A start-up wants a first series of myoelectric prosthetic hands on real users this year, to learn from daily wear. The wearers are adults who have lost a right hand below the elbow. They want to pick up small things between thumb and index, carry a drink, make a fist, and lay the hand flat. They will show the hand openly, so it must look finished without a glove.

The complete arm is needed: hand, forearm and a cup for the residual limb. Two muscle groups give the commands through stick-on electrodes. The buyer's phone app reads them and answers by Bluetooth. The hand must come off the forearm without tools, and the battery must never be charged while joined to the wearer. Use is indoors and dry.

The maker is a small 3D-printing workshop with desktop filament printers and hand soldering. It can't buy moulds, and one technician assembles every unit with hand tools.

| Need | Target or limit |
|---|---|
| Units a year | 10 |
| Mass, complete | 600 g; 750 g at most |
| Wrist joint to middle fingertip | 250 mm at most |
| Cup rim to middle fingertip | 520 mm at most |
| Palm width without thumb | 105 mm at most |
| Residual limb in the cup | 80 mm deep; 65 × 55 mm at the rim, 55 × 45 mm at its end |
| Carried in a wrapped grasp | 500 g bottle, 65 mm diameter |
| Held on one straight fingertip | 100 g |
| Knock on the pad of any digit | 20 N without damage |
| Open hand to fist, unloaded | 0.5 s |
| Battery | 7.4 V, 2 h of mixed use |
| Electrodes | 22.5 mm across, 4 mm stud, two on each muscle side |

The designer's answer:

**How many motors, and where**

A pinch needs the index alone, while a bottle needs all fingers closing until each one touches. One motor with a balance bar could do the second but not the first. I give each finger its own drive. The thumb gets two: one to swing it across the palm and one to close it.

Six motors against a 600 g target means very small ones. A 9 g hobby servo gives 0.18 N·m at stall and turns at 500°/s. I count on a third of stall, 0.06 N·m, for steady holding. A screw drive would hold without current, but the half-second fist favours the direct servo.

Drives in the forearm would need tendons through a wrist that must come apart by hand, and the limb takes the rear of the forearm. So the motors go in the hand. From base to horn a servo is 15.9 + 15 = 30.9 mm, so four side by side across the palm need 124 mm. The limit is 105 mm. I stack them in two pairs, one above the other, with horns pointing opposite ways. The outputs are 12.8 mm apart in height, which leaves 0.6 mm between the 12.2 mm cases. The fingers then sit 21.5 to 22 mm apart and the palm is about 95 mm wide.

**A finger that wraps with one servo**

Tendons need tensioning and a return spring or a second tendon. Links push and pull, so reversing the servo opens the finger. Horn and crank have equal 10 mm arms and form a parallelogram. The crank's 21 mm arm pushes a drive link against a lug on the middle phalanx. A torsion spring keeps that phalanx on its stop, so the finger swings as one piece until something blocks the first phalanx. Then the middle joint curls, and a crossed link bends the tip with it. A travel of 130° covers 90° at the knuckle and leaves 40° of crank to curl the rest.

In the straight finger the link's line passes 12.6 mm from the knuckle, so stall puts 180 / 12.6 = 14 N in it. The push rods have it harder. At one end of travel the arm stands 22° off the rod's line: 180 / (10 × sin 22°) = 48 N. On index and little finger I let the rod's pin lag the crank by 7°. Without that the angle falls to 15° and the force rises to 70 N.

The knuckle's open stop is a tail behind the joint. A 20 N knock on the pulp, 79 mm out, puts 20 × 79 / 14.8 = 107 N on it. The deck above the tail therefore stands on a pillar, and each mount is also screwed to a tall ribbed post of the palm frame. Mount and frame then bend as one deep beam.

**The thumb**

The thumb swings 90° about an axis that rises 25° toward the fingers, from flat beside the index to opposite it. Hanging it on the servo's shaft alone would put every knock into a 4.8 mm spline. A second bearing, a 3 mm pin in a flat idler arm, sits 31 mm from the horn. I estimate that a 20 N knock then puts 56 N on the idler and 38 N on the servo's shaft, still to be tested. The end joint is sprung like a finger's, but its lug gets only 0.23 of the crank's torque, so a pinch keeps that joint on its stop.

**Wrist and forearm**

The hand ends in a T-shaped plate, 30 × 22.6 × 4.4 mm, that slides sideways into a lipped channel. A sprung fork catches its peg and a knurled M3 screw locks it. A fingertip knock gives 20 N × 206 mm = 4.1 N·m here, about 210 N on a lip 3 mm thick and 30 mm long. With a 1.75 mm lever that is 8 MPa.

The rear of the forearm is a cup 91 mm deep, whose inside is printed to the wearer's scan. A window of 54 × 27 mm in each side takes two electrodes, stuck on and clipped once the arm is on. Arm and bottle weigh about 12 N together, and two 20 mm straps carry them from a band above the elbow.

In front of the cup lie the board and, under it, the battery. A hatch in the underside opens on both the pack and the six servo plugs. There is no charge socket: the pack comes out to be charged.

**Making ten a year**

There are 44 different printed shapes. Ten sets a year will never pay for moulds, and the workshop has none. All are ABS: it is tough, takes tapping screws and can be sanded and painted. The skeleton stays black and the covers are painted white, in pieces small enough to replace.

Printing asks for three things. Each piece lies so that its main load runs along the layers where its shape allows. Most sliding faces get 0.2 mm of play. Pivot holes are drilled afterwards; for the 2 mm pins they are 2.0 mm where the knurl grips and 2.1 mm where a piece turns. The pads and the battery hatch snap on; other covers take small screws.

Servos, steel hinge pins, brass sleeves, screws, inserts, connectors, switch, pack and straps are bought. The springs are 0.5 mm stainless wire.

**Power and leads**

Six servos at stall draw 6 × 0.7 = 4.2 A at 5 V, or 21 W. At 85% converter efficiency that is 3.3 A from the 7.4 V pack, which is rated at 5 A. Each servo header has its own resettable fuse and a shunt, so closing can stop at rated torque. The thumb's lead loops over the palm, to allow for the swing, and crosses above the wrist block; the middle finger's passes under the block's edge, and the other four beside it. All six go through a window in the forearm's front plate to keyed pockets.

**Assembly and service**

The fingers are built first, with pads, springs and pins. A hook holds each spring's free leg forward while the next phalanx comes in under it. Servos go into the mounts, and the palm covers are screwed on from below before the fingers hide their screws. Fingers and rods follow. The mounts go on the palm frame, then the swing servo, thenar shell, thumb and back shell. In the forearm the board's tray slides in from the elbow end, before the shells and the cup. The pack and the servo plugs stay within reach through the hatch. A finger servo means taking its mount out.

**Check against the brief**

- Mass: fingers 112 g, thumb 31, servos 55, palm 140, forearm 194, battery, electronics and straps 143, in all about 675 g. The 600 g target is missed; the 750 g limit is met only without the brakes and clutches that are still to come, which have 75 g between them, less the covers still missing and the components of the board, drawn bare, to be confirmed on a scale. Nothing cheap saves 75 g: does the buyer accept a hand between the two?
- Lengths: 225 mm of 250 from wrist to fingertip and 468 mm of 520 from the cup's rim. Both met.
- Palm width: 95 mm. Met without the brakes and clutches, which have 10 mm left across the palm.
- Limb: the cup is 91 mm deep, about 72 × 63 mm inside at the rim and 65 × 54 mm at 80 mm depth, for a limb of 65 × 55 and 55 × 45 mm. Met.
- Bottle: 4.9 N shared by four first pads, 22 mm from the knuckles, asks 27 N·mm of each finger, and its own weight about 12 more, against 60 rated. That is enough while the weight rests on those pads. A 65 mm bottle's centre can lie further out, and upright it hangs on friction: lever and grip force have to be worked out, then the hold is to be tested.
- Fingertip: 100 g at 79 mm plus the finger's own weight asks 90 N·mm. That is half of stall but over the rated torque, so a long hold is missed: a timer warns and then rests the servo. The link also curls the middle joint with 0.56 × 90 = 50 N·mm. Against that stand 39 from the load, 7 that the load adds through the crossed link, a little from the finger's own weight, and the spring. Wound 50° on its stop, the spring would give 4, also 50 in all, and the finger might not stay straight. So I wind it 90°: it gives 7, which makes 53. In a fist it then takes 13 of the 19 N·mm that the rated torque brings to that joint. The margin is thin, so a short hold is to be tested.
- Knock: the open stops are sized for 20 N, to be tested. Away from a stop, 20 N far exceeds what a servo can hold, so the digit gives way and back-drives the gears. Those are the weak link, so the need is missed there. Each digit's horn needs a clutch that slips just above stall, to be tested with a 20 N knock.
- Fist: 130° at 500°/s takes 0.26 s, or 0.34 s against the springs' full 41 N·mm at each servo, of 0.5 s. Met unloaded.
- Battery: 13.3 Wh allows a mean of 6.7 W over 2 h. Five digits gripping without pause draw about 6.8 W before the board's own share, so that case falls just short. Mixed use needs the buyer's share of gripping time, then a test.
- Electrodes: two of 22.5 mm fit each window. Met for the pads; the room for two 36 mm clips side by side is to be tested, with a larger window if they collide.
- Detachment: no tools, but six plugs have to be pulled. Met, slowly.
- Volume: ten a year is 76 printed pieces every five weeks, which suits printing. Met.
- Charging: the pack's only lead has to leave the board first. Met.
- Pinch: rated torque gives about 60 / 79 = 0.8 N at the index's pulp. In the model it meets the thumb's; the force there is to be tested.
- Flat hand: the fingers open, but the thumb's servo and tip stand about 40 mm above the palm. Missed palm down, until both sit lower.
- Looks: the covers are painted, but the thumb's servo and the leads lie bare and need covers.
- App: radio and muscle amplifiers aren't on the drawn board yet; their circuit has to be worked out.

Two more limits remain. The servos aren't sealed, which dry indoor use allows, and in a fist the index stops at the thumb's root before it reaches the palm: the root has to move, or the buyer to agree.

**A grip that opens when the power goes**

The servos hold only under power, so a flat pack can spill a hot drink: carrying one safely is missed. Each servo needs a brake on its output that only the servo can turn, which also takes the long fingertip hold; its room and mass, like the clutch's, have to be worked out.

Brake and clutch aren't in the model that follows. Both hold up its release, the clutch because it lets a braked finger be pulled open by hand.

design.py (build123d, millimetres) builds the pieces and their assembly, and ends with product, the parts list, where each made piece names the folder of its shop programs. Its other words: bodies: what moves as one, the first standing still; joins: how the copies of a body hold; joints: a tree, each at 0 in the pose drawn; flexible: thin and springy; stops: copies that meet at the end of a range; loops: pins that close a linkage; springs: their two ends; cables: drawn only; order: each copy with the way it comes from, and how far; show: about six seconds of the product at work; beside: lies by the product; carries: the load of its use; yearly: how many are made in a year; spec: the ratings, loads, sizes and flows of such a product; drives: what moves each axis; tools: tool points with their payload. Part 1 of 4:

FILE: design.py
import math
from functools import cache

from build123d import *


# ---------------------------------------------------------------- pins, screws, fits
PIN, KNURL_D, KNURL_L, KNURL_TEETH = 2, 2.2, 1.5, 8  # hinge pins with a straight knurl at one end are the pivots
TIGHT, RUN = 2, 2.1  # drilled: grips a pin's knurl, turns on a pin
SCREW, PILOT, CLEAR = 2, 1.6, 2.2  # pan-head tapping screw and its holes
PIN_LENGTHS, SCREW_LENGTHS = (6, 8, 14, 18, 20), (6, 7, 8, 12, 16)
HEAD_D, HEAD_H, HEAD_ROOM = 3.8, 1.66, 4.6
WAFER_HEAD = (4, 0.8)  # of the fingers' rod screws, which pass each other between the middle and the ring finger
SLEEVE_BORE, ROD_SLEEVE, SPRING_SLEEVE = 2.1, (3, 2.5), (4, 9)  # brass spacers: outside, length
SLEEVE_RUN = 3.1  # drilled: turns on a rod's sleeve
LEAD_IN = 0.3
PLAY = 0.2  # between printed faces that slide
BOSS_D = 7

# ---------------------------------------------------------------- micro servo, 9 g
SERVO_L, SERVO_W = 22.8, 12.2
SERVO_UP, SERVO_DOWN = 6.8, 15.9  # case above and below the ears' underside
SERVO_AXIS = 6.1  # output from the near end of the case
SERVO_MID = SERVO_AXIS - SERVO_L / 2
EARS_L, EAR_T, EAR_PITCH = 32.3, 2.5, 28
EAR_HOLES = (SERVO_MID - EAR_PITCH / 2, SERVO_MID + EAR_PITCH / 2)
COLLAR_D, COLLAR_H, GEAR_COVER_D = 11.6, 4, 5.6
SPLINE_D, SPLINE_H, SPLINE_TEETH = 4.8, 3, 20
CASE_SEAMS = (3.6, -10.2)
CASE_SCREWS = [(SERVO_MID + x, y) for x in (-9.7, 9.7) for y in (-4.4, 4.4)]
CASE_SCREW_D, CASE_SCREW_H = 2.2, 1
LEAD_EXIT = (SERVO_AXIS, 0, 4 - SERVO_DOWN)
CORE, LEAD_STUB = 1.1, 1.6  # one core of a flat lead, and its straight start
HORN_R, HORN_HUB, HORN_END, HORN_T, HORN_TOP = 10, 3.6, 2.5, 1.5, 15
WINDOW = (SERVO_L + 0.5, SERVO_W + 0.7)
LEAD_NOTCH, LEAD_EASE = (0.6, 4.2), 0.35  # a window's notch beyond the case, and more room at its other end: 1.2 in all for the folded lead
SERVO_TORQUE, SERVO_SPEED = 0.18, 500  # N m at stall, degrees a second

# ---------------------------------------------------------------- layers across a digit, from its middle plane
SLOT = 2.5  # room for spring and coupling link
INNER = (SLOT, 4.5)  # first and tip phalanx
OUTER = (4.7, 7)  # middle phalanx and crank
FORK = (7.2, 9.2)  # knuckle fork and push rod
HORN_FACE = 6.6  # outer face of the horn
EAR_SEAT = HORN_TOP - HORN_FACE
SHELL_HALF, SHELL_WALL = 9, 1.4
HUB, SMALL_HUB, END_HUB, EYE = 4.5, 3.6, 3, 2.8  # radii round pivots


def polar(radius, degrees, centre=(0, 0)):
    return (centre[0] + radius * math.cos(math.radians(degrees)), centre[1] + radius * math.sin(math.radians(degrees)))


def shifted(points, by):
    return [(p[0] + by[0], p[1] + by[1], *p[2:]) for p in points]


# ---------------------------------------------------------------- finger: x along it from the knuckle, z to the palm side
KNUCKLE = (0, 0)
MIDDLE_JOINT = (40, 0)
END_JOINT = (67, 3)
CRANK_ANGLE, CRANK_R, LUG_ANGLE, LUG_R = -135, 21, -112, 8.2
OUTER_LAG = 7  # an outer finger's rod pin lags its crank, so that every rod stays 22 degrees off its dead centres
CRANK_PIN, LUG_PIN = polar(CRANK_R, CRANK_ANGLE), polar(LUG_R, LUG_ANGLE, MIDDLE_JOINT)
CROSS_PIN, TIP_PIN = polar(6.1, 114, MIDDLE_JOINT), polar(8, -132, END_JOINT)  # the crossed coupling link
CROSS_EYE, CROSS_HALF = 2.5, 1.3
KNUCKLE_RANGE, MIDDLE_RANGE, END_RANGE, SERVO_RANGE = 90, 90, 66, 130  # the servo's travel is shared: knuckle + 0.45 x middle joint
OPEN_SLOPE = 10  # an open finger slopes back from the palm
TAIL, TAIL_FOOT, TAIL_TIP = 16, (2.5, 0.4), 2.4  # stop behind the knuckle: it bears under the deck only with the foot (length, height) at its end
SHOULDER = (13, -4.5, -1.5)  # stop of a sprung joint: how far behind it it begins, z from and to
SLOT_BACK = 10.5
PAD_FIT, BARB, BARB_H, BARB_L, PRY_NOTCH, PAD_CORNER = 0.05, 0.45, 1.4, 6, (1.2, 2), 1
# a pad: half width, rim, where its arch begins, crown, (from, to) of the saddle under it; then its edge, from the side
FIRST_PAD, FIRST_PAD_EDGE = (SHELL_HALF, -1.5, 1, 9, (14, 29.5)), [[(14, -1.8), (13, 0.1), (11, 9.3)], [(30.5, 9.3), (33, 0.1), (32, -1.8)]]
# square-ended, and a little smaller than its neighbours: in a fist it lies between the first pad's end and the tip's crown
MIDDLE_PAD, MIDDLE_PAD_EDGE = (8.5, 0.4, 3, 8, (49.8, 57.2)), [[(47.2, 0)], [(45.6, 2.2)], [(46.7, 5.4)], [(46.7, 9)], [(59.8, 9)], [(59.8, 0)]]
MIDDLE_ROOF, MIDDLE_SEAT, MIDDLE_SCREW = 4, -10.6, (48.5, -13.2)
MIDDLE_BELLY = [(58, MIDDLE_SEAT, 0), (69, -8.2, 2)]  # the cheeks close the flank down to the back shell and up to the tip shell
MIDDLE_WEB = [(43.5, MIDDLE_SEAT, 0), (52.5, MIDDLE_SEAT, 0), (55, -5, 0)]
ROOF_RELIEF = [(49, 3, 0), (56, 3, 0), (49, 5.4, 0)]  # for the coupling link
LINK_SEAT, LINK_BELLY, LINK_SCREW = -17.5, (-2, 14), (6, -20.4)
LINK_KNEE = (31, -11.5)  # passes the bent middle joint's hub
BACK_KEY = (9, 5, 0.8)  # length, width and height of the key that locates a back shell
# ribs inside the back shells (x and y from, to): they stand just off the link or the cheeks, and lean on them under a knock
REAR_RIBS, FRONT_RIBS, THUMB_RIBS = [(-14, 22, -1, 1)], [(39, 66, -SHELL_HALF, -5), (39, 66, 5, SHELL_HALF)], [(-10, 28, -1, 1)]
# rows: x, y0, y1, z0, z1, fullness
REAR_BACK = [(x, -SHELL_HALF, SHELL_HALF, z, -4, n) for x, z, n in ((-21, -19.7, 3.3), (-12, -22.5, 3.3), (-2, -23.4, 2.9), (8, -23.1, 2.6), (18, -21.9, 2.6), (28, -20.2, 2.6))]
REAR_BACK_RIM = [(-19, -17.8), (-10, -14.6), (2, -12.4), (14, -11.5), (25, -12.5)]
FRONT_BACK = [(x, -SHELL_HALF, SHELL_HALF, z, -4, 3) for x, z in ((24, -21.2), (34, -18.8), (44, -16.6), (54, -15.1), (64, -14.4), (74, -14.4))]
FRONT_BACK_RIM = [(26.5, -15.4), (31, -13.2), (38, -11), (47, -9.5), (56, -8.9), (65, -9.3), (72.5, -10.4)]
TIP_RISE = 28
TIP_FRAME = Pos(END_JOINT[0], 0, END_JOINT[1]) * Rot(0, -TIP_RISE, 0)
# a straight back, and a pulp that curves down to the nail's point
TIP_SKIN = [(x, -half, half, z0, z1, n) for x, half, z0, z1, n in (
    (-4, 8.4, -17.8, 3, (2.5, 3)), (3, 8.8, -14.8, 5.1, (2.5, 2.8)), (10, 9, -12, 6.1, (2.4, 2.6)), (17, 8.7, -9.7, 5.6, 2.4), (22, 7.9, -8.5, 4.1, 2.3),
    (26, 6.5, -7.6, 2.1, 2.2), (28.6, 4.8, -6.9, 0, 2.1), (30.3, 2.8, -6, -2, 2), (31, 0.7, -4.7, -3.7, 2))]
TIP_PULP, TIP_ROOM = TIP_SKIN[3], TIP_SKIN[:6]  # where it grips; the rows that are hollow
TIP_MOUTH = [[(-0.6, -20), (-0.6, -12), (1.7, -5.6), (3.4, 0), (3.5, 3.5), (3.5, 8)], [(-9, 8), (-9, -20)]]
TIP_SLIDE = Rot(0, -12, 0)  # the shell slides on along its slits; these, the core and the screw's seat lie in this frame
SLIT_Z, SLIT_HALF, SLIT_END = -4.7, 1.3, 18
TIP_RIB = [(2, 8.5), (12, 8.7), (SLIT_END + SLIT_HALF, 8.1)]  # x, half width: it fills the slits to just under the skin, and keeps the shell from turning
TIP_SEAT, TIP_SCREW = -10, (7.5, -11.8)
TIP_CORE = [(0, TIP_SEAT, 0), (14, TIP_SEAT, 0), (19, -5.2, 2.6), (7, -1.6, 2.8)]

# ---------------------------------------------------------------- torsion spring of the middle joints and the thumb's end joint
# 7 N mm on the stop, so that a finger stays straight under 100 g at its tip; 14 N mm and 1240 MPa with the joint fully bent
SPRING_WIRE, SPRING_R, SPRING_TURNS, SPRING_PITCH, SPRING_LEG, SPRING_PRELOAD = 0.5, 2.5, 8, 0.53, 10, 90
WIND_UP = 7  # the next phalanx is lifted this far into place, and its web winds the spring
SPRING_SEAT = -SPRING_R - SPRING_WIRE / 2

# ---------------------------------------------------------------- two finger mounts, each for an outer and an inner finger
KNUCKLE_Z, FINGER_PITCH, STAGGER = 28, 21.5, 10
PAIRS = {"Thumb side": (117.5, -18.5, -1), "Far side": (108, 46.5, 1)}  # outer knuckle x and y, outward
HIGH_SERVO, LOW_SERVO = (-40, 28.3), (-46, 15.5)  # outputs, from the outer knuckle and the floor
WALL_X, WALL_FOOT, WALL_TOP = (-63, -23.5), 7, 36.8
DECK_Z, DECK_BACK, DECK_BEVEL = (3, 7), -28.8, (4.4, 3.4, -6.8)
DECK_RIB = [(-22, 3, 0), (-12, -0.3, 0), (-6, 1.4, 0), (-4, 3, 0)]  # under the deck, beside the finger's stop
PILLAR, KNEE_Y, ROOF_Y = (-24, -15, 9.4, 21.5), (9.4, 12.3), 20  # carries the deck: x and y from, to; its knee between the fingers; the roof over the servos
TAB, TAB_Z = (-70, -63, 13.5, 21.5), 32.8  # screwed on a ribbed post, it makes mount and frame one deep beam
MOUNT_SCREWS, TAB_SCREW = [(-59.5, 10.75), (-26.2, 10.75), (-18.6, 18.2)], (-66.2, 17.5)
# where the palm's covers stand on the decks: finger, behind its knuckle, inward from its middle
COVER_SCREWS = {"Index cover": (0, 11, 2.7), "Thenar shell": (0, 25, 2.7), "Middle cover": (1, 11, 0), "Ring cover": (2, 11, 0), "Heel shell": (3, 11, 2.7)}
COVER_PEGS = {"Index cover": (0, 10.2, -3.5), "Middle cover": (1, 24, 0), "Ring cover": (2, 24, 0)}
PEG_D, PEG_H = 3, 2.5
RING_REST = (64, 39, WALL_TOP)  # the ring cover's long tail leans on the mount's wall here
MIDDLE_REST = (1, 34, -6)  # the middle cover's rear half leans on the deck here, placed like the screws
# push rods, for 48 N at a servo's stall: bow, half depth, length of the neck and of its taper, length of the bevel behind the rib on the outer face
OUTER_ROD, INNER_ROD, CLEVIS_DEPTH, ROD_RIB = (3, 2.7, 25, 14, 27.5), (2.4, 2.4, 20, 2, 0), 12, 1.2
# name, pair, inner or outer, slope as it lies
FINGERS = [("index", "Thumb side", False, 10), ("middle", "Thumb side", True, 8.5), ("ring", "Far side", True, 7.5), ("little", "Far side", False, 7.5)]

# ---------------------------------------------------------------- thumb
SWING = Pos(32.4, -8.6, 46) * Rot(0, -25, 0)  # x is the swing axis, from the swing servo's ears
SWING_ROLL, SWING_RANGE = 23, 90  # from flat beside the index to upright over it
CARRIER = SWING * Rot(SWING_ROLL, 0, 0)
THUMB_ON_CARRIER = Pos(52.3, -11.6, 2.5) * Rot(0, 0, -40) * Rot(-90, 0, 0)
THUMB_SLOPE, THUMB_SERVO = 4, (-25, 0)
THUMB_JOINT = (39.5, 0)
THUMB_CRANK_ANGLE, THUMB_CRANK_R = -110, 25.8
THUMB_CRANK_PIN = polar(THUMB_CRANK_R, THUMB_CRANK_ANGLE)
THUMB_LUG_PIN, THUMB_LUG_EYE = polar(8, -125, THUMB_JOINT), 2.5  # a quarter of the crank's torque reaches the tip, so a pinch holds it on its stop
THUMB_CROSS_PIN, THUMB_SHOULDER = (8.8, 1), (13, -5.2, -2.4)  # a steel pin lies flush in the phalanx and backs its closed stop
# the base joint's stops are as wide as the phalanx: open, its tail bears under the carrier's bridge (120 N and 20 MPa under a 20 N knock); closed, it meets the bridge's nose
BRIDGE_Z = (-1, 8.5)
THUMB_TAIL, NOSE_FACE = [(0, BRIDGE_Z[0], 0), (-8.2, BRIDGE_Z[0] - 1, 1), (-7.9, -3.3, 1), (-3, -6.1, 0), (5, -3.4, 0)], (2, 6)
THUMB_BASE_RANGE, THUMB_END_RANGE, THUMB_SERVO_RANGE = 60, 45, 74
THUMB_BAR = [(14, -1.4, 3.6), (29, -2.2, 3.6)]
THUMB_PAD_FRAME = Pos(23, 0, 0) * Rot(0, 7, 0)  # the pad slopes toward the tip
THUMB_PAD, THUMB_PAD_EDGE = (7, -1.2, 2, 7.1, (-8, 5)), [[(-7.9, -1.5)], [(-10, 0.4)], [(-10.6, 4)], [(-9.6, 7.8)], [(6.6, 7.8)], [(9, 4.4)], [(9.8, 0.4)], [(8, -1.5)]]
THUMB_TIP_FRAME = Pos(THUMB_JOINT[0], 0, THUMB_JOINT[1]) * Rot(0, -57, 0)
THUMB_TIP_SKIN = [(-19, -8.6, 8.6, -19.8, 3, 2.6), (-10, -9, 9, -18.8, 3.8, 2.6), (-1, -9.2, 9.2, -17.5, 4.4, 2.6), (8, -9.2, 9.2, -16.7, 4.8, 2.5), (17, -9, 9, -16.3, 4.3, 2.4)]
THUMB_TIP_DOME = 15.5
THUMB_TIP_MOUTH = [[(-15.6, -21), (-15.4, -14.5), (-13.6, -11), (-10, -9.5)], [(2, -8.5), (14, -7.7), (17.3, -6.4), (18.2, -4.2), (16.5, -2.4), (12, -1.6), (6, -1.3), (4.9, 0.5), (5.5, 7)], [(-22, 7), (-22, -21)]]
THUMB_CORE = [(1, -11.5, 0), (15, -11.5, 0), (20, -5.5, 4), (10.2, -1.9, 2.6)]
THUMB_WEB = [(44.5, -7.7, 0), (47, -7.7, 0)]
THUMB_LINK_BENDS = [(31, -24.4, 3), (40, -13, 3.2)]
THUMB_CHEEK = [(*polar(r, angle, THUMB_JOINT), eye) for r, angle, eye in ((0, 0, 0), (9.7, -65, 1.5), (11.5, 31, 2.8), (3.3, 35, 0))]
THUMB_TIP_NOTCH = [(-19, 0, 4.4), (-12, 0, 3.4)]  # in its back, in plan
THUMB_TIP_SEAT, THUMB_TIP_SCREW = -11.5, (9, -14.5)
THUMB_BACK = [(x, -9.3, 9.3, -31.9, -8, 3.8) for x in (-19, 37)]
THUMB_BACK_RELIEF = [(-17, 1, 0), (-9, 11, 0), (-17, 11, 0)]  # in plan, where it passes the thenar shell
THUMB_BACK_EDGE = [[(-15.2, -34), (-14.8, -31), (-10.5, -24.6), (-5.2, -18.9), (-0.5, -17.1), (10, -17.3), (22, -18.6), (31, -20), (34, -22.8), (33, -27.5), (30, -34)]]
THUMB_LINK_SEAT, THUMB_LINK_SCREW = -27.4, (10, -29.8)
CARRIER_PLATE = [(-46, -7.2, 1.5), (-13, -8.7, 0), (-13, 8.5, 0), (-46, 7.2, 1.5)]
CARRIER_T = 4.5
BRIDGE_X = (-13.8, -5.2)
CARRIER_UPPER = [(BRIDGE_X[0], -7.4, 0), (0, -6.8, 0), (1.3, -9, 0), (5.7, -7.4, 1.2), (1.5, 0, 4.6), (-0.3, 5, 0), (-2.4, BRIDGE_Z[1], 0), (BRIDGE_X[0], BRIDGE_Z[1], 0)]
CARRIER_WING, WING_UNDER = [(HORN_TOP + 1, -3, 0), (36, -11, 0), (39.5, -7, 0), (HORN_TOP + 1, 10, 0)], 0.3  # the beam beside the servo: plan, underside
CARRIER_HAUNCH = (BRIDGE_X[0], -10, -10, BRIDGE_Z[0])
FLANGE_X, FLANGE_WALL, HORN_FIT = (HORN_TOP - HORN_T, 20.5), 1.7, 0.05
# the carrier turns between the horn and an idler 31 further on, under the thumb's root: of a 20 N knock on the thumb the idler bears 56 N and the servo's shaft 38
IDLER_X, IDLER_EYE, IDLER_PIN, IDLER_PIN_X = (43.2, 47.8), 3.6, (12, 3), 39.8
IDLER_LEAN = -90 + SWING_ROLL  # the arm's neck leaves the carrier square to its plate, and lies along it at the end of the swing
IDLER_KNEE, IDLER_Y, IDLER_SEAT = polar(9, IDLER_LEAN), (1.5, 16.5), (-25, -16)  # its foot: y from and to, the ledge under it and the top of the lug behind it
IDLER_KEY, IDLER_SCREW_Z, IDLER_SCREW_PITCH = (3, 1.2), -21, 9  # the lug's upright key: width, height
LUG_X = (63, 85.4)  # on the thumb-side mount, behind the middle cover
BRACKET_T, BRACKET_Y, BRACKET_HALF = 4.5, (-12.4, 23), 9

# ---------------------------------------------------------------- palm
PALM_WALL, PALM_MID, SHELL_CORNER = 1.6, 26, 2.5
PALM_SKIN = [(x, y0, y1, z0, z1, (3, 3.5), PALM_MID) for x, y0, y1, z0, z1 in (
    (-2, -24, 38, 4, 50), (12, -28, 44, 2.6, 52), (26, -33, 50, 0.8, 52.5), (40, -36, 55, 0, 50), (54, -35.5, 58, 0, 43.5),
    (68, -34, 59, 0, 41.2), (82, -32.5, 59, 0, 41.8), (96, -31, 59, 0, 42.6), (110, -29.5, 59, 0, 42.6), (124, -28.5, 58.5, 0, 42.4))]
BACK_RIM = [(6.5, 37.5), (16, 33), (28, 29.5), (40, 27), (55, 24.8), (75, 23.8), (91, 22.3)]
BACK_FRONT = [(96, 12), (114, 5)]
BACK_NOTCH = (54.5, 22.5, 4.5)
BACK_WING, WING_WALL = (0, 28, 12, 40), 2.3  # thicker where it stands free beside the wrist: x and z from, to
WING_STOP = (8, 13, 28, 32)  # leans on the wrist block under a knock
BACK_PLAN = [[(0, -45), (87, -45)], [(96.5, -28), (99.5, -18), (103.5, -8), (110.5, 3), (106.5, 14), (101.5, 25), (95.5, 36), (90.3, 47), (84.5, 62)], [(84.5, 70), (0, 70)]]
BACK_SCREWS = [(19, -4), (44, -4), (34, 32), (97.5, -6), (88, 34)]
THENAR_PLAN = [[(14.4, -17.6), (17, -18.6), (22, -21), (30, -24), (40, -25), (50, -23.4), (62, -16), (74, -10), (88, -8), (101, -9)], [(103, -11), (101, -20.5), (96, -26), (93, -28.4)],
               [(84, -29.3), (76, -30.2), (68, -31.4), (60, -33.1), (52, -35.8)], [(50, -42)], [(14.4, -42)]]  # the third run blunts the rim
THENAR_RIM = [(13, 46.4), (18, 43.8), (26, 40), (39, 35.4), (50, 33), (60, 33), (74, 34), (90, 34.5), (105, 35)]
HEEL_PLAN = [[(8.5, 11.5), (17, 15), (25, 19), (40, 31), (49, 42), (57, 48.2), (68, 50), (86, 44), (100.5, 39.8)], [(101.2, 46), (100.4, 54), (99.8, 64)], [(8, 64), (0, 29)], [(1.6, 25.4), (4.5, 23.5), (7.6, 19)]]
HEEL_RIM = [(-2, 38), (17, 33), (41, 28), (65, 29), (85, 32), (102, 35)]
RING_PLAN = [[(53.6, 41), (60, 45.5), (68, 47.6), (86, 41.8), (98, 38.3), (109.8, 36.2)], [(110.2, 19.5), (94, 22.3), (82, 28), (68, 35), (56, 37.5)]]
MIDDLE_PLAN = [[(86, 22.5), (96, 18.6), (119, 15)], [(119.6, -4.5), (100, -5.5), (86, -5)]]
INDEX_PLAN = [[(109.6, -8.5), (110.4, -16), (109.8, -24.5)], [(98.6, -26.2), (102.8, -21), (104.3, -14), (104.6, -9)]]
THENAR_POSTS, HEEL_POSTS = [(31, -27.5, 38.7), (47, -28, 36)], [(21, 24, 43), (37, 43, 37)]  # x, y, top
POST_D, POST_BORE, POST_FLOOR, POST_FOOT = 8, 5, 2, 7
FLOOR_Z, FLOOR_STEP = (3.6, 8), (30, 3)  # the floor steps up toward the wrist
FLOOR_PLAN = [(x, y, 0) for x, y in ((2, -14), (15, -16), (30, -20), (50, -25), (72, -22), (93, -11), (102.5, -9), (102.5, 4.5), (52, 4.5), (46, 14), (46, 23.5),
                                     (93, 23.5), (93, 37), (83.5, 39), (62, 44), (37, 45), (15, 28), (2, 16))]
RIB, GUSSET_Y = 3, (-13, -9)  # the gusset ties the wrist's tenon to the swing servo's pier
THENAR_TAIL = (10, THENAR_POSTS[0][0], 39.5, 52)  # as thick as the wing where it stands free behind its first post: x and z from, to
THENAR_ROOM = 38  # above this the frame keeps out of the thenar shell's way

# ---------------------------------------------------------------- wrist
WRIST_Z = 29  # middle of the coupling
WRIST_L, WRIST_HALF, WRIST_TOP, WRIST_CORNER = 14, 20, (44, 47), 4
NECK = (3.2, 26, 16)  # length, width, height
T_PLATE, T_CORNER = (4.4, 30, 22.6), 2
WRIST_PEG = (4, 5)
FLANGE = [(-18, 16, 0), (-18, 32.5, 0), (-37, 35, 2.5), (-38.3, 17.2, 1.2)]
FLANGE_RIB, WRIST_EAR = [(-18, 30, 0), (-18, 44, 0), (-21.5, 42.5, 0), (-22.5, 30, 0)], [(6.5, 20.5, 2.4), (10.5, 19, 0), (10.5, 23.6, 0)]  # up the near side; in plan, on the far corner
EAR_Z = (38, 44)
FLANGE_T, FLANGE_WINDOW = (1.6, 5.6), (-32, 26, 8, 11)
TENON = (9, [(-17.4, -5), (6, 16)], (29, 36))  # two of them: length, y, z
WRIST_PIN, WRIST_SCREWS = (8.8, -13.8), [(8, -8), (8, 10)]
SIDE_PIN = (WRIST_PIN[0], sum(TENON[2]) / 2)  # through the far tenon
MOUNT_SCREW_Z, WRIST_SCREW_Z, BACK_SCREW_Z = 5.2, 8.4, 2  # where the heads bear
WRIST_PIN_TOP, COVER_THREAD = 45.8, 4

# ---------------------------------------------------------------- forearm: x from its wrist face toward the hand
FOREARM = Pos(44.3, -90.7, 0.2) * Rot(0, 0, 12.5)
ARM_WALL, ARM_CENTRE, SEAM = 1.8, 10, 2.2
ARM_SKIN = [(x, y0, y1, z0, z1, 2.5) for x, y0, y1, z0, z1 in (
    (-243, -29, 50, 1.6, 72), (-205, -27.8, 49, 1.6, 69), (-167, -25.8, 46.8, 1.6, 63.5), (-129, -23.8, 43.8, 1.6, 57.5),
    (-91, -22.2, 41.4, 1.6, 53.6), (-53, -20.8, 40.2, 0.9, 52), (-30, -19.4, 41, 0, 52.4), (-7, -18.6, 42, 0, 52.6))]
ELBOW_X = -240  # where the shells end
TOP_SEAM = [(-244, 18), (-180, 19.5), (-130, 19.4), (-83, 17), (-50, 14.5), (-6, 13.8)]  # in plan
SIDE_SEAM = [(-244, 30), (-170, 33), (-102, 37), (-78, 37.3), (-51, 34.5), (-18, 25.7), (-6, 21.5)]  # from the side
SHELL_ENDS = [(-14.5, -30), (-12.5, -17), (-10.5, -4), (-12.8, 11), (-15, 25), (-15.4, 50)]  # in plan
FRONT_PLATE, BULKHEAD = (-19, -16), (-148.5, -143.5)
PLATE_INSET, ARCH_INSET, ARCH_HALF = 2.7, (3.3, 5.6), 3.5  # how far the frame's plates and its arch lie under the skin
# half of a rail's section, from the crest of its bead inward: beside the seam, under the skin; all its corners are blunt, so that the layers leave no feather edge
BEAD, RAIL, RAIL_SECTIONS = (0.5, 0.8), [(1, 2.4), (2.8, 3.2), (3.6, 4.6), (2.4, 6.2)], 9
FRAME_FLAT = 3  # the underside, on which it is printed
ARCH_X = -80  # between the rails
PLUG_WINDOW = [(24.5, 15, 3), (29.5, 15.5, 3), (31.5, 20, 3), (25.5, 20, 3)]  # the servo plugs pass here
SHELL_SCREWS = {"Near forearm shell": ([(4, 45)], [(5, 53)]), "Far forearm shell": ([(25, 43.5)], [(32, 47)]), "Under forearm shell": ([(10, 7)], [(2.5, 8.4), (17.5, 8.4)])}  # (y, z) at the wrist and at the bulkhead
SHELL_BOSS_L, BULKHEAD_GRIP = 7, 3
# the cup for the stump fills the rear of the forearm, 91 deep; a prosthetist prints its inside to the wearer's scan
SOCKET_INSET, SOCKET_WALL, SOCKET_FLOOR, SPIGOT_H = 2.2, 1.4, 3, 2
CUFF = (3, 1.3)  # laps over the shells' ends: length, thickness
# a window in each side, through wall and shells, over the flexors and the extensors: once the arm is on, two electrodes are stuck in each and clipped
SKIN_WINDOW, SKIN_WINDOW_AT, WINDOW_BORDER = (54, 27), (-193, 32), 1.5  # length and height; x and z; the shells stand back by this
# the arm hangs from a band round the upper arm, above the elbow's knuckles, by a strap from each side of the cuff
STRAP_W, STRAP_T, STRAP_SLOT, STRAP_BAR = 20, 1.5, (22, 2.5), (5, 3.5)  # slot: length, width; the bar outside it: along the arm, across
BAND_X, BAND_W, BAND_HIGH = -300, 25, 72
SOCKET_SCREWS = [(ARM_CENTRE + y, z) for y in (-15, 15) for z in (14, 49)]
MOUTH = (ARM_SKIN[0][0], sum(ARM_SKIN[0][1:3]) / 2, sum(ARM_SKIN[0][3:5]) / 2)
STRAP_Y = (ARM_SKIN[0][2] - ARM_SKIN[0][1]) / 2 + LEAD_IN + CUFF[1] + STRAP_SLOT[1] + STRAP_BAR[1] / 2  # of the bars, from the mouth's middle
M3, M3_CLEAR, M3_CONE, INSERT = 3, 3.4, (6.72, 1.86), (4, 4)  # ISO 10642 head, heat-set insert: diameter, length
# the bay for the pack and the plugs, under the board
BAY_HALF, BAY_WALL, BAY_BEVEL, BAY_Z, BAY_END = 18, 2.4, 1, (8.4, 26.2), -126
BAY_WINDOWS = [(-106, -96, 12), (-88, -73, 12), (-69, -55, 12), (-40.6, -32.4, 17), (-30, -19, 12)]  # x from, to, sill
BAY_STOPS, BAY_STOP_HALF, BAY_RAIL = (-116.4, -43), 14.5, 3.3  # where the pack's stops begin: the rear one is a rib of the tray
# behind the pack the bay is open to the hatch and on the far side: with the pack out, finger and thumb have 14 each beside its plug, and the plug has its way down
PLUG_WELL, BAY_FLOOR = (-136, -110), (12.2, 14.4)  # x from, to; the floor behind it ties the near wall to the bulkhead
STRUTS, STRUT_T = [(-94.5, 26.6), (-53.5, 25.2)], 5  # x and reach, from the bay's walls into the side rails; their lips hold the board's edges down
STRUT_KNEE, STRUT_TOP = 29.6, 36.4
STRUT_LIP = [(19.8, STRUT_TOP), (19.8, 32.8), (21.3, 32.8), (21.3, BAY_Z[1]), (BAY_HALF, BAY_Z[1]), (BAY_HALF, 22), (21.5, 22)]
TRAY_WINDOW = [(21.5, 25.5), (21.5, 40), (17.5, 44), (-17.5, 44), (-21.5, 40), (-21.5, 25.5), (-15.5, 19.5), (15.5, 19.5)]  # in the bulkhead, from the forearm's middle
TRAY_T, TRAY_SCREW = 1.6, (-137, -7.5)
GUIDE_Z, GUIDE_WALL, PLUG_KEY = 20.4, 1.6, 0.8  # pockets that lead each servo plug on its header, one way round
HATCH_X, HATCH_HALF, HATCH_RIBS = (-132, -29), 20.3, 9
HATCH_TONGUE, HATCH_SLOT = (3, 7, 3.8, 5.6), (2.6, 7)  # reach, half width, z from and to; room for a fingernail
HATCH_LEG, HATCH_BARB = (-40, -33, 4.2, 1.3), 0.5  # x from and to, foot, thickness: 13 N to open
END_BLOCK = Pos(0, 0, 27.4) * Rot(-13, 0, 0)
BLOCK_L, BLOCK_HALF, LIP = 16, (22.4, 14.8), 3
BLOCK_SCREWS = [(y, way * z) for y, z in ((-12, 5.5), (18.8, 10.6)) for way in (-1, 1)]
CATCH = (17.4, 3.6, 0.8, 1.1, 4.5)  # sprung fork round the peg: root, thickness of a prong, bite, gap behind, ramp
LOCK, LOCK_BOSS, LOCK_L, LOCK_HEAD = (-5, -4, -17), 9, 10, (10, 3)  # the thumb screw under the end block that bolts the wrist's plate
BOARD_SIZE, BOARD_AT, BOARD_HOLES = (108, 42, 1.6), Pos(-78, ARM_CENTRE, 31), [(x, y) for x in (-50, 50) for y in (-17.5, 17.5)]
# JST VH: y across the row, toward the latch; z along the posts, from the wafer's back
VH_PITCH, VH_END, VH_Y, VH_WAFER, VH_POST, VH_MATED = 3.96, 1.95, (-4.8, 2), 3.2, (1.14, 10.9), 16.5
VH_LOCK = [(2, 0), (3.7, 0), (3.7, VH_WAFER), (3, VH_WAFER), (3, 7.9), (3.7, 7.9), (3, 9.4), (2, 9.4)]
VH_LATCH = [(1, 11), (3.9, 11), (3.9, 7.8), (3.2, 7.8), (3.9, 6.3), (4.9, 6.3), (4.9, 13), (5.7, 16), (4.7, 16), (3.9, 12.2), (1, 12.2)]
VH_LATCH_W, VH_TAIL, VH_HOLE, VH_SIDE_ENTRY = 5, 3.7, 1.7, 4  # a side-entry header's wafer stands so far from its pins
#              pin 1's x and y, the step to the next pin, on top (1) or underneath (-1): JST VH and XH
BOARD_PLUGS = {"pack": (-40.9, 0.7, (-VH_PITCH, 0), -1), "switch": (-40, 12.46, (0, -VH_PITCH), 1), "button": (-35, 17, (2.5, 0), 1), "electrodes": (-43, -16, (2.5, 0), 1)}
VH_PINS = {"pack": 3, "switch": 2}
PACK_PLUG_ROOM = (-54, -38.4, -4.8, 7)  # in the tray
SERVO_HEADERS = [(43, 4 * (k - 2.5)) for k in range(6)]  # middle pins, underneath
BOARD_CORNER = 2
PACK, PACK_WIRE = (70, 35, 18), 1.6  # its lead leaves at the front and lies back along its underside, between the hatch's ribs: 80 free, so it comes out plugged
PACK_AT = Pos((sum(BAY_STOPS) + BAY_WALL) / 2, ARM_CENTRE, BAY_Z[1] - LEAD_IN - PACK[2])
BLOCK_GRIP = 2
# flat seats in the shells' sides, z outward
SWITCH_AT, BUTTON_AT, GROMMET_AT = Pos(-134.4, 40.4, 18.4) * Rot(-112, 0, 0) * Rot(0, 0, 90), Pos(-135, -18.2, 46.4) * Rot(57, 0, 0), Pos(-134, -21.8, 19) * Rot(108, 0, 0)
SWITCH_CUTOUT, BUTTON_HOLE, PANEL_T, SEAT_RIM, GROMMET = (19.2, 12.9), 7.2, 2.4, 1, (8, 5, 1.5)

# ---------------------------------------------------------------- electrodes, clips and leads
ELECTRODE_D, ELECTRODE_T, STUD_D, STUD_H, STUD_BASE = 22.5, 0.8, 3.8, 5.6, 10
ELECTRODES = {"Yellow": (118.6, -76.5, 157), "Red": (101, -97.8, 166), "Blue": (136, -91.5, -93), "Black": (122, -110, -112)}  # x, y, the way the clip lies
CLIP_Z, JAW_H = 4.6, 3.6
JAW, JAW_TEETH = [(-3.8, 2.2), (3, 1.3), (3, 2.8), (-3.8, 3.5)], (-3.2, -2.3, -1.4)
BOOT = [(x, -y, y, -z, z, n) for x, y, z, n in ((3.2, 3.9, 2.8, 3), (10, 4.2, 3.1, 2.8), (16, 4.9, 3.5, 2.5), (21, 4.9, 3.5, 2.3), (25, 3.5, 2.9, 2), (28, 2.2, 2.1, 2), (32, 1.9, 1.9, 2))]
PLUG, PLUG_LANCE, TAPE = (14, 7.9, 2.6), (-2.5, 3, 1.6, 1), (9, 6, 3)
# each lead: its way from the servo, then its plug (x, y, heading)
LEADS = {
    "thumb": ([(61.4, -22.2, 81), (58.6, -27.3, 79.3), (53.9, -27.8, 78.1), (47.5, -24.9, 76.6), (36, -20.3, 73), (8, -11.5, 59), (-5, -7, 51), (-20, -1, 43), (-35, 7, 32), (-50, 8, 21), (-68, 4, 12), (-81, 4, 7), (-95, -3, 5), (-105, -13.1, 4.4)], (-128, -28, 205)),
    "swing": ([(21.5, -20.2, 39.3), (20.5, -23, 29.4), (13.1, -22.9, 22.6), (6, -21.7, 13.4), (-7, -26, 6), (-19, -26, 3), (-28, -17, 3), (-37, -3, 4), (-49, 5, 4), (-63, 6, 4), (-76, 0, 3)], (-99, -15, 217)),
    "index": ([(87.9, 2.8, 28.1), (89.4, 6.4, 27.9), (88.3, 8.8, 27.9), (85.4, 10.7, 28.1), (66, 12, 29.5), (53, 15.5, 33), (42, 18, 35.6), (33, 23.5, 35.6), (27, 30, 34.6), (19, 32, 33), (6, 30, 34), (-4, 32, 31), (-17, 34, 28), (-32, 24, 24), (-46, 23, 21), (-62, 12, 18), (-74, 2, 15), (-78, -8, 12), (-90, -14, 10), (-100, -17, 8), (-113, -11, 6), (-126, -6, 3)], (-156, -3, 178)),
    "middle": ([(59, -19, 15.5), (50, -25, 16), (36, -27, 16), (22, -23, 13.5), (10, -18.4, 10.8), (-4, -15.5, 8.8), (-20, -10, 10), (-39, -5, 9), (-57, 0, 8), (-74, -5, 6), (-89, -18, 3), (-107, -29, 2), (-118, -36, 2)], (-133, -58, 240)),
    "ring": ([(47.5, 44, 16.6), (43, 40, 18.2), (39.6, 36.2, 20.4), (32, 34, 24), (18, 35, 28), (8, 35, 28), (1, 32, 21), (-10, 25, 12), (-21, 21, 6), (-41, 20, 2), (-62, 16, 2)], (-100, 2, 205)),
    "little": ([(78.3, 25.3, 28.3), (80, 21.8, 28.3), (78.7, 18.9, 28.4), (75.8, 17.2, 28.6), (62, 17.4, 33), (51, 19.5, 38), (41, 22, 39.4), (34, 28.5, 39), (28, 35, 38), (20, 37, 37), (9, 36, 37), (0, 35, 28), (-6, 28, 18), (-17, 22, 12), (-27, 19, 9), (-44, 22, 6), (-63, 20, 5), (-82, 17, 2), (-103, 11, 3), (-113, 0, 2), (-116, -10, 2), (-125, -14, 2)], (-158, -12, 176))}
PLUGS_FACE_DOWN = ("middle", "ring", "little")
CLIP_WIRE = 1
CLIP_WIRES = {"Yellow": [(82.5, -64, 4), (73, -77, 2), (66, -92, 2), (64, -108, 1), (58, -130, 1), (38, -145, 1)], "Red": [(64, -91.6, 5.3), (65.6, -105.9, 1.9), (62, -128, 1), (44.9, -147.5, 1.7)],
              "Blue": [(131.4, -129, 5.5), (121, -132, 10), (108.7, -134.1, 10.1), (94.9, -138.7, 4.1), (55, -148, 1)], "Black": [(106, -146, 2), (90, -155, 1), (50, -156, 1)]}
SWITCH_WIRES = ([(-135, 11, 28.5), (-143, 6, 32.5), (-146.5, 17, 38.5)], [(-138, 7, 24.5), (-145.5, 3.5, 32.5), (-146.5, 11, 38.5)])  # round the board's rear edge
ALONG_THE_ARM = [(-40, -58, 1), (-95, -57, 1), (-124, -52, 2.5), (-134, -38, 11.5)]  # the clips' wires, from the forearm


# ================================================================ modelling aids
def outline(*eyes):
    """A flat shape stretched anticlockwise round circles (x, y, radius); radius 0 is a corner, a negative one a hollow."""
    after = eyes[1:] + eyes[:1]
    normals = [math.degrees(math.atan2(b[1] - a[1], b[0] - a[0]) - math.acos((a[2] - b[2]) / math.dist(a[:2], b[:2]))) for a, b in zip(eyes, after)]
    edges = []
    for k, (a, b) in enumerate(zip(eyes, after)):
        if a[2]:
            turn = (normals[k] - normals[k - 1]) % 360 - 360 * (a[2] < 0)
            edges.append(Edge.make_three_point_arc(*(polar(a[2], normals[k - 1] + turn * t, a) for t in (0, 0.5, 1))))
        edges.append(Edge.make_line(polar(a[2], normals[k], a), polar(b[2], normals[k], b)))
    return Face(Wire(edges))


def contour(*runs, corner=0):
    """A flat shape from runs of points: each run is a smooth curve, and straight lines join them; corners are blended over this reach."""
    edges = []
    for run, following in zip(runs, runs[1:] + runs[:1]):
        if len(run) > 1:
            edges.append(Edge.make_spline([Vector(p) for p in run]) if len(run) > 2 else Edge.make_line(*run))
        edges.append(Edge.make_line(run[-1], following[0]))
    if corner:
        kept = [edge.trim(cut, 1 - cut) for edge in edges for cut in [min(corner / edge.length, 0.4)]]
        edges = [e for k, edge in enumerate(edges) for e in (Edge.make_bezier(kept[k - 1] @ 1, edge @ 0, kept[k] @ 0), kept[k])]
    return Face(Wire(edges))


def patch(x0, x1, y0, y1):
    return outline((x0, y0, 0), (x1, y0, 0), (x1, y1, 0), (x0, y1, 0))


def disc(centre, radius):
    return Pos(*centre) * Face(Wire.make_circle(radius))


def beyond(rim, way, corner=0, reach=120):
    """All that lies above (1) or below (-1) a curve."""
    return contour(rim, [(rim[-1][0], way * reach), (rim[0][0], way * reach)], corner=corner)


def layer(shape, plane, span, mode, at):
    """Extrudes a flat shape from one offset of a plane to another."""
    start = at * plane.offset(min(span)).location
    extrude(start * shape, amount=abs(span[1] - span[0]), dir=Plane(start).z_dir, mode=mode)


def across(shape, span, mode=Mode.ADD, at=Location()):
    """A side view (x, z), from y to y; one number is a half width."""
    y0, y1 = span if isinstance(span, tuple) else (-span, span)
    layer(shape, Plane.XZ, (-y0, -y1), mode, at)


def cheeks(shape, span, mode=Mode.ADD, at=Location()):
    """The same side view on both sides of the middle plane."""
    for side in (-1, 1):
        across(shape, (side * span[0], side * span[1]), mode, at)


def along(shape, span, mode=Mode.ADD, at=Location()):
    """An end view (y, z), from x to x."""
    layer(shape, Plane.YZ, span, mode, at)


def upright(shape, span, mode=Mode.ADD, at=Location()):
    """A plan (x, y), from z to z."""
    layer(shape, Plane.XY, span, mode, at)


def pin_hole(spot, d, span, at=Location()):
    """A hole across, with a lead-in at both mouths."""
    y0, y1 = span if isinstance(span, tuple) else (-span, span)
    across(disc(spot, d / 2), (y0 - 1, y1 + 1), Mode.SUBTRACT, at)
    with Locations(*[at * Pos(spot[0], y, spot[1]) * Rot(turn, 0, 0) for y, turn in ((y0, -90), (y1, 90))]):
        Cone(d / 2 + LEAD_IN, d / 2 - LEAD_IN, 2 * LEAD_IN, align=(Align.CENTER, Align.CENTER, Align.MIN), mode=Mode.SUBTRACT)


def screw_seat(at, grip, sunk=0):
    """Clearance for a screw whose head bears at this place, its shank along -z."""
    upright(disc((0, 0), CLEAR / 2), (-grip - 0.5, 0.5), Mode.SUBTRACT, at)
    if sunk:
        upright(disc((0, 0), HEAD_ROOM / 2), (0, sunk), Mode.SUBTRACT, at)


def pilot(at, length, beyond_tip=0.6):
    """The pilot hole for a screw of this length whose head bears at this place."""
    upright(disc((0, 0), PILOT / 2), (-length - beyond_tip, 0), Mode.SUBTRACT, at)


def servo_window(at, thick):
    """In a wall under a servo's ears, with a lead-in; the lead passes through a notch."""
    half, ends = WINDOW[1] / 2, (SERVO_MID - WINDOW[0] / 2 - LEAD_EASE, SERVO_MID + WINDOW[0] / 2)
    upright(patch(*ends, -half, half), (-SERVO_DOWN - PLAY, 0), Mode.SUBTRACT, at)
    upright(patch(0, SERVO_AXIS + LEAD_NOTCH[0], -LEAD_NOTCH[1] / 2, LEAD_NOTCH[1] / 2), (-thick - 1, 0), Mode.SUBTRACT, at)
    along(outline((-half - LEAD_IN, 0, 0), (-half, -LEAD_IN, 0), (half, -LEAD_IN, 0), (half + LEAD_IN, 0, 0)), ends, Mode.SUBTRACT, at)


def from_below(x, y, z):
    return Pos(x, y, z) * Rot(180, 0, 0)


def from_back(spot):
    """A screw that enters a digit from its back."""
    return from_below(spot[0], 0, spot[1])


def spot3(spot, y=0):
    return Pos(spot[0], y, spot[1])


def section(x, y0, y1, z0, z1, n, mid=None, count=24):
    """A rounded outline across x. n: 2 is an ellipse, 4 nearly square, (above, below) if they differ; mid: its widest line."""
    mid, points = (z0 + z1) / 2 if mid is None else mid, []
    for k in range(count):
        c, s = polar(1, 90 + 360 * k / count)
        power = n[s < 0] if isinstance(n, tuple) else n
        r = (abs(c) ** power + abs(s) ** power) ** (-1 / power)
        points.append(Vector(x, (y0 + y1) / 2 + r * c * (y1 - y0) / 2, mid + r * s * (z1 - mid if s > 0 else mid - z0)))
    return Wire([Edge.make_spline(points, periodic=True, parameters=list(range(count + 1)))])


@cache
def lofted(rows, wall, dome):
    inset = []
    for k, row in enumerate(rows):
        a, b = rows[max(k - 1, 0)], rows[min(k + 1, len(rows) - 1)]
        sides = [row[i] + wall * math.hypot(1, (b[i] - a[i]) / (b[0] - a[0])) * (1 if i % 2 else -1) for i in range(1, 5)]
        past = bool(wall) * ((k == len(rows) - 1 and not dome) - (k == 0)) * 0.5
        inset.append((row[0] + past, *sides, *row[5:]))
    if dome:
        x, y0, y1, z0, z1, n = inset[-1]
        for angle in (22, 42, 60, 74, 85):
            f, ahead = polar(1, angle)
            inset.append((x + (dome - wall) * ahead, y0 * f, y1 * f, (z0 + z1 - f * (z1 - z0)) / 2, (z0 + z1 + f * (z1 - z0)) / 2, 2 + (n - 2) * f))
    return Solid.make_loft([section(*row) for row in inset])


def skin(rows, wall=0, dome=0):
    """The smooth body through rows (x, y0, y1, z0, z1, n, mid); with a wall, the room inside it; a dome closes its far end."""
    return lofted(tuple(rows), wall, dome)


# ================================================================ places
def pair_frame(pair):
    x, y, _ = PAIRS[pair]
    return Pos(x, y, 0)


def lane(pair, inner):
    """Knuckle x and y of a finger, and the side on which its push rod lies."""
    x, y, outward = PAIRS[pair]
    return (x + STAGGER, y - outward * FINGER_PITCH, -outward) if inner else (x, y, outward)


def on_mount(pair, x, inward):
    """A place in the palm's plan, from a pair's outer knuckle."""
    return (PAIRS[pair][0] + x, PAIRS[pair][1] - PAIRS[pair][2] * inward)


def mount_patch(pair, x0, x1, y0, y1, grow=0):
    (x0, y0), (x1, y1) = on_mount(pair, x0 - grow, y0 - grow), on_mount(pair, x1 + grow, y1 + grow)
    return patch(x0, x1, *sorted((y0, y1)))


def deck_spot(number, behind, inward):
    _, pair, inner, _ = FINGERS[number]
    x, y, side = lane(pair, inner)
    return (x - behind, y - side * inward, KNUCKLE_Z + DECK_Z[1])


def cover_screw(cover):
    """Sunk in the deck, clear of the finger's tail."""
    return post_screws([deck_spot(*COVER_SCREWS[cover])])[0]


def servo_offset(inner):
    """A finger's servo output, from its knuckle."""
    x, z = LOW_SERVO if inner else HIGH_SERVO
    return (x - STAGGER * inner, z - KNUCKLE_Z)


def drive_places(root, offset, side, slope, rod_angle, turned=False):
    """Servo, horn, push rod, horn pin and rod screw of a digit whose base joint is at root."""
    arm = rod_angle - slope
    horn_pin, rod_pin = polar(HORN_R, arm, offset), polar(HORN_R, arm)
    servo = root * spot3(offset, -side * EAR_SEAT) * Rot(-side * 90, 0, 0)
    return {"digit": root * Rot(0, slope, 0), "servo": servo * Rot(0, 0, 180 * turned), "horn": servo * Rot(0, 0, -side * arm),
            "rod": root * spot3(horn_pin) * Rot(0, -math.degrees(math.atan2(-offset[1], -offset[0])), 0),
            "horn pin": root * spot3(horn_pin, side * (FORK[1] - 3)), "rod screw": root * spot3(rod_pin, side * (OUTER[1] + ROD_SLEEVE[1])) * Rot(-side * 90, 0, 0), "side": side,
            "rod pin": polar(HORN_R, rod_angle)}


def finger_places(pair, inner, slope):
    x, y, side = lane(pair, inner)
    return drive_places(Pos(x, y, KNUCKLE_Z), servo_offset(inner), side, slope, CRANK_ANGLE - OUTER_LAG * (not inner), inner)


def ear_screws(servo, under=False):
    return [servo * (from_below(x, 0, 0) if under else Pos(x, 0, EAR_T)) for x in EAR_HOLES]


DIGITS = {name: finger_places(*rest) for name, *rest in FINGERS}
DIGITS["thumb"] = drive_places(CARRIER * THUMB_ON_CARRIER, THUMB_SERVO, 1, THUMB_SLOPE, THUMB_CRANK_ANGLE)
THUMB = DIGITS["thumb"]["digit"]
SERVO_ALONG_X = Rot(0, 90, 0) * Rot(0, 0, -90)
SWING_SERVO, SWING_HORN = SWING * SERVO_ALONG_X, CARRIER * SERVO_ALONG_X * Rot(0, 0, 180)
IDLER_SCREWS = [Pos(IDLER_X[1], (sum(IDLER_Y) + side * IDLER_SCREW_PITCH) / 2, IDLER_SCREW_Z) * Rot(0, 90, 0) for side in (-1, 1)]


def swing_side(x, z):
    """A place beside the swing axis, in the palm's side view."""
    return tuple((SWING * Pos(x, 0, z)).position)[::2]


def board_pin(plug, pin):
    """Where a plug's pin is on the board, the first being 0."""
    x, y, step, _ = BOARD_PLUGS[plug]
    return (x + pin * step[0], y + pin * step[1])

def header_place(plug):
    """The middle of a VH header's row of pins, on its side of the board."""
    return BOARD_AT * Pos(*board_pin(plug, (VH_PINS[plug] - 1) / 2), BOARD_SIZE[2] * (BOARD_PLUGS[plug][3] > 0))


PACK_HEADER = header_place("pack") * Rot(0, 180, 0)
SWITCH_HEADER = header_place("switch") * Pos(-VH_SIDE_ENTRY, 0, -VH_Y[0]) * Rot(0, -90, 0) * Rot(0, 0, -90)


# ================================================================ fingers
def pad_section(pad, inset):
    """The end view of a pad, or of the room inside it."""
    half, rim, side, crown = pad[0] - inset, pad[1] - 3 * bool(inset), pad[2], pad[3] - inset
    arch = Pos(0, side) * Edge.make_ellipse(half, crown - side, start_angle=0, end_angle=180)
    return Face(Wire([arch, *Wire.make_polygon([(-half, side), (-half, rim), (half, rim), (half, side)], close=False).edges()]))


def snap_pad(pad, edge, corner=0, notched=False):
    """A white pad that snaps over its saddle by two barbs."""
    half, rim, _, _, span = pad
    inside, middle = half - SHELL_WALL, sum(span) / 2
    with BuildPart() as part:
        along(pad_section(pad, 0), (span[0] - 5, span[1] + 7.5))
        along(pad_section(pad, SHELL_WALL), (span[0] - 6, span[1] + 8.5), Mode.SUBTRACT)
        across(contour(*edge, corner=corner), half + 1, Mode.INTERSECT)
        for side in (-1, 1):  # barbs
            barb = [(side * (inside + 0.3), rim), (side * inside, rim), (side * (inside - BARB), rim + BARB_H - 0.4), (side * (inside - BARB), rim + BARB_H), (side * (inside + 0.3), rim + BARB_H)]
            along(contour(*[[p] for p in barb]), (middle - BARB_L / 2, middle + BARB_L / 2))
        if notched:
            width, height = PRY_NOTCH
            across(outline((middle, rim - 1, width / 2), (middle, rim + height - width / 2, width / 2)), half + 1, Mode.SUBTRACT)
    return part.part


def saddle(pad, at=Location()):
    """The seat of a pad on its phalanx, with a pocket for each barb."""
    half, rim, _, _, span = pad
    inside, middle = half - SHELL_WALL, sum(span) / 2
    along(pad_section(pad, SHELL_WALL + PAD_FIT), span, at=at)
    cheeks(patch(middle - BARB_L / 2 - PLAY, middle + BARB_L / 2 + PLAY, rim - PLAY, rim + BARB_H + PAD_FIT), (inside - BARB - PLAY, half), Mode.SUBTRACT, at)


def spring_fork(joint, floor_end, lug, shoulder):
    """The end of a first phalanx: a slot, on whose floor the spring's rear leg lies, and two shoulders that stop the next phalanx's cheeks."""
    behind, *span = shoulder
    cheeks(patch(joint[0] - behind, lug[0], *span) - outline((*joint, SMALL_HUB), lug), (INNER[0], OUTER[1]))
    slot = [(-SLOT_BACK, SPRING_SEAT, 0), (-floor_end, SPRING_SEAT, 0), (-floor_end, -SLOT_BACK, 0), (SLOT_BACK, -SLOT_BACK, 0), (SLOT_BACK, SLOT_BACK, 0), (-SLOT_BACK, SLOT_BACK, 0)]
    across(outline(*shifted(slot, joint)), SLOT, Mode.SUBTRACT)
    pin_hole(joint, SPRING_SLEEVE[0], INNER[1])


def spring_web(joint, rest):
    """The web that takes the spring's front leg."""
    across(outline((joint[0] + HUB - 1, SPRING_SEAT, 0), *rest, (joint[0] + SPRING_LEG + 1.5, SPRING_SEAT, 0)), OUTER[0] + PLAY)
    across(disc(joint, HUB + LEAD_IN), OUTER[0], Mode.SUBTRACT)


def make_first_phalanx():
    deck, (foot, relief) = DECK_Z[0], TAIL_FOOT
    tail = [(0, deck - relief, 0), (foot + relief - TAIL, deck - relief, 0), (foot - TAIL, deck, 0), (-TAIL, deck, 0), (-TAIL, deck - TAIL_TIP, 0), (0, PLAY / 2 - HUB, 0)]
    with BuildPart() as part:
        across(outline((*KNUCKLE, HUB), (*MIDDLE_JOINT, HUB)), INNER[1])
        across(outline(*tail), INNER[1], at=Rot(0, -OPEN_SLOPE, 0))
        across(outline((*MIDDLE_JOINT, HUB - LEAD_IN), (*CROSS_PIN, CROSS_EYE)), INNER[1])
        saddle(FIRST_PAD)
        spring_fork(MIDDLE_JOINT, HUB, (*LUG_PIN, EYE + PLAY), SHOULDER)
        pin_hole(KNUCKLE, RUN, INNER[1])
        pin_hole(CROSS_PIN, TIGHT, INNER[1])
    return part.part


def back_key(screw, seat, grow, mode):
    """The key on a back shell's boss, or its pocket."""
    length, width, height = BACK_KEY
    upright(patch(screw[0] - length / 4 - grow, screw[0] + length / 4 + grow, -width / 2 - grow, width / 2 + grow), (seat - 0.5, seat + height + grow), mode)


def make_middle_phalanx():
    with BuildPart() as part:
        cheeks(outline((*LUG_PIN, EYE + PLAY), *MIDDLE_BELLY, (*END_JOINT, END_HUB), (MIDDLE_PAD[4][1] + 3, 2, 0), (MIDDLE_JOINT[0] + 5, 2, 0), (*MIDDLE_JOINT, SMALL_HUB)), OUTER)
        saddle(MIDDLE_PAD)
        across(patch(MIDDLE_PAD[4][0] - 1, MIDDLE_PAD[4][1] + 1, MIDDLE_SEAT, MIDDLE_ROOF), OUTER[0], Mode.SUBTRACT)
        across(outline(*ROOF_RELIEF), SLOT, Mode.SUBTRACT)
        spring_web(MIDDLE_JOINT, MIDDLE_WEB)
        back_key(MIDDLE_SCREW, MIDDLE_SEAT, PLAY, Mode.SUBTRACT)
        pilot(from_back(MIDDLE_SCREW), 8)
        for spot in (MIDDLE_JOINT, END_JOINT, LUG_PIN):
            pin_hole(spot, TIGHT, OUTER[1])
    return part.part


def make_tip_phalanx():
    slide, rib = TIP_FRAME * TIP_SLIDE, SLIT_HALF - PLAY / 2
    with BuildPart() as part:
        across(outline((TIP_RIB[0][0] + rib, SLIT_Z, rib), (SLIT_END, SLIT_Z, rib)), SHELL_HALF, at=slide)
        upright(contour(*[[(x, -half)] for x, half in TIP_RIB], *[[p] for p in TIP_RIB[::-1]]), (TIP_SEAT, 0), Mode.INTERSECT, slide)
        across(outline(*TIP_CORE), INNER[1], at=slide)
        across(outline((*END_JOINT, END_HUB), (*TIP_PIN, EYE), (*polar(8, -20, END_JOINT), EYE)), INNER[1])
        across(outline((*polar(6, 180, TIP_PIN), CROSS_EYE + 2), (*TIP_PIN, CROSS_EYE + 1), (*polar(6, 150, END_JOINT), 1)), SLOT, Mode.SUBTRACT)
        pilot(slide * from_back(TIP_SCREW), 8)
        pin_hole(END_JOINT, RUN, INNER[1])
        pin_hole(TIP_PIN, TIGHT, INNER[1])
    return part.part


def make_coupling_link():
    with BuildPart() as part:
        across(outline((*CROSS_PIN, CROSS_HALF), (*TIP_PIN, CROSS_HALF)), SLOT - PLAY)
        for spot in (CROSS_PIN, TIP_PIN):
            across(disc(spot, CROSS_EYE), SLOT - PLAY)
            pin_hole(spot, RUN, SLOT - PLAY)
    return part.part


def crank(radius, end_eye, lag=0):
    """Two arms along x, on the base joint's pin; the barrel that ties them takes the push rod's screw."""
    rod_pin, end_pin = polar(HORN_R, -lag), (radius, 0)
    with BuildPart() as part:
        cheeks(outline((*KNUCKLE, SMALL_HUB), *[(*rod_pin, EYE + PLAY)] * bool(lag), (*end_pin, end_eye)), OUTER)
        across(disc(rod_pin, EYE - PLAY), OUTER[0])
        pin_hole(KNUCKLE, RUN, OUTER[1])
        pin_hole(rod_pin, PILOT, OUTER[1])
        pin_hole(end_pin, TIGHT, OUTER[1])
    return part.part


def make_finger_crank():
    return crank(CRANK_R, EYE)


def make_outer_crank():
    return crank(CRANK_R, EYE, OUTER_LAG)


def make_drive_link():
    with BuildPart() as part:
        across(outline((*CRANK_PIN, EYE), *[(x, LINK_SEAT, 0) for x in LINK_BELLY], (*LINK_KNEE, EYE)), INNER[1])
        across(outline((*LINK_KNEE, EYE), (*LUG_PIN, EYE)), INNER[1])
        back_key(LINK_SCREW, LINK_SEAT, PLAY, Mode.SUBTRACT)
        pilot(from_back(LINK_SCREW), 8)
        for spot in (CRANK_PIN, LUG_PIN):
            pin_hole(spot, RUN, INNER[1])
    return part.part
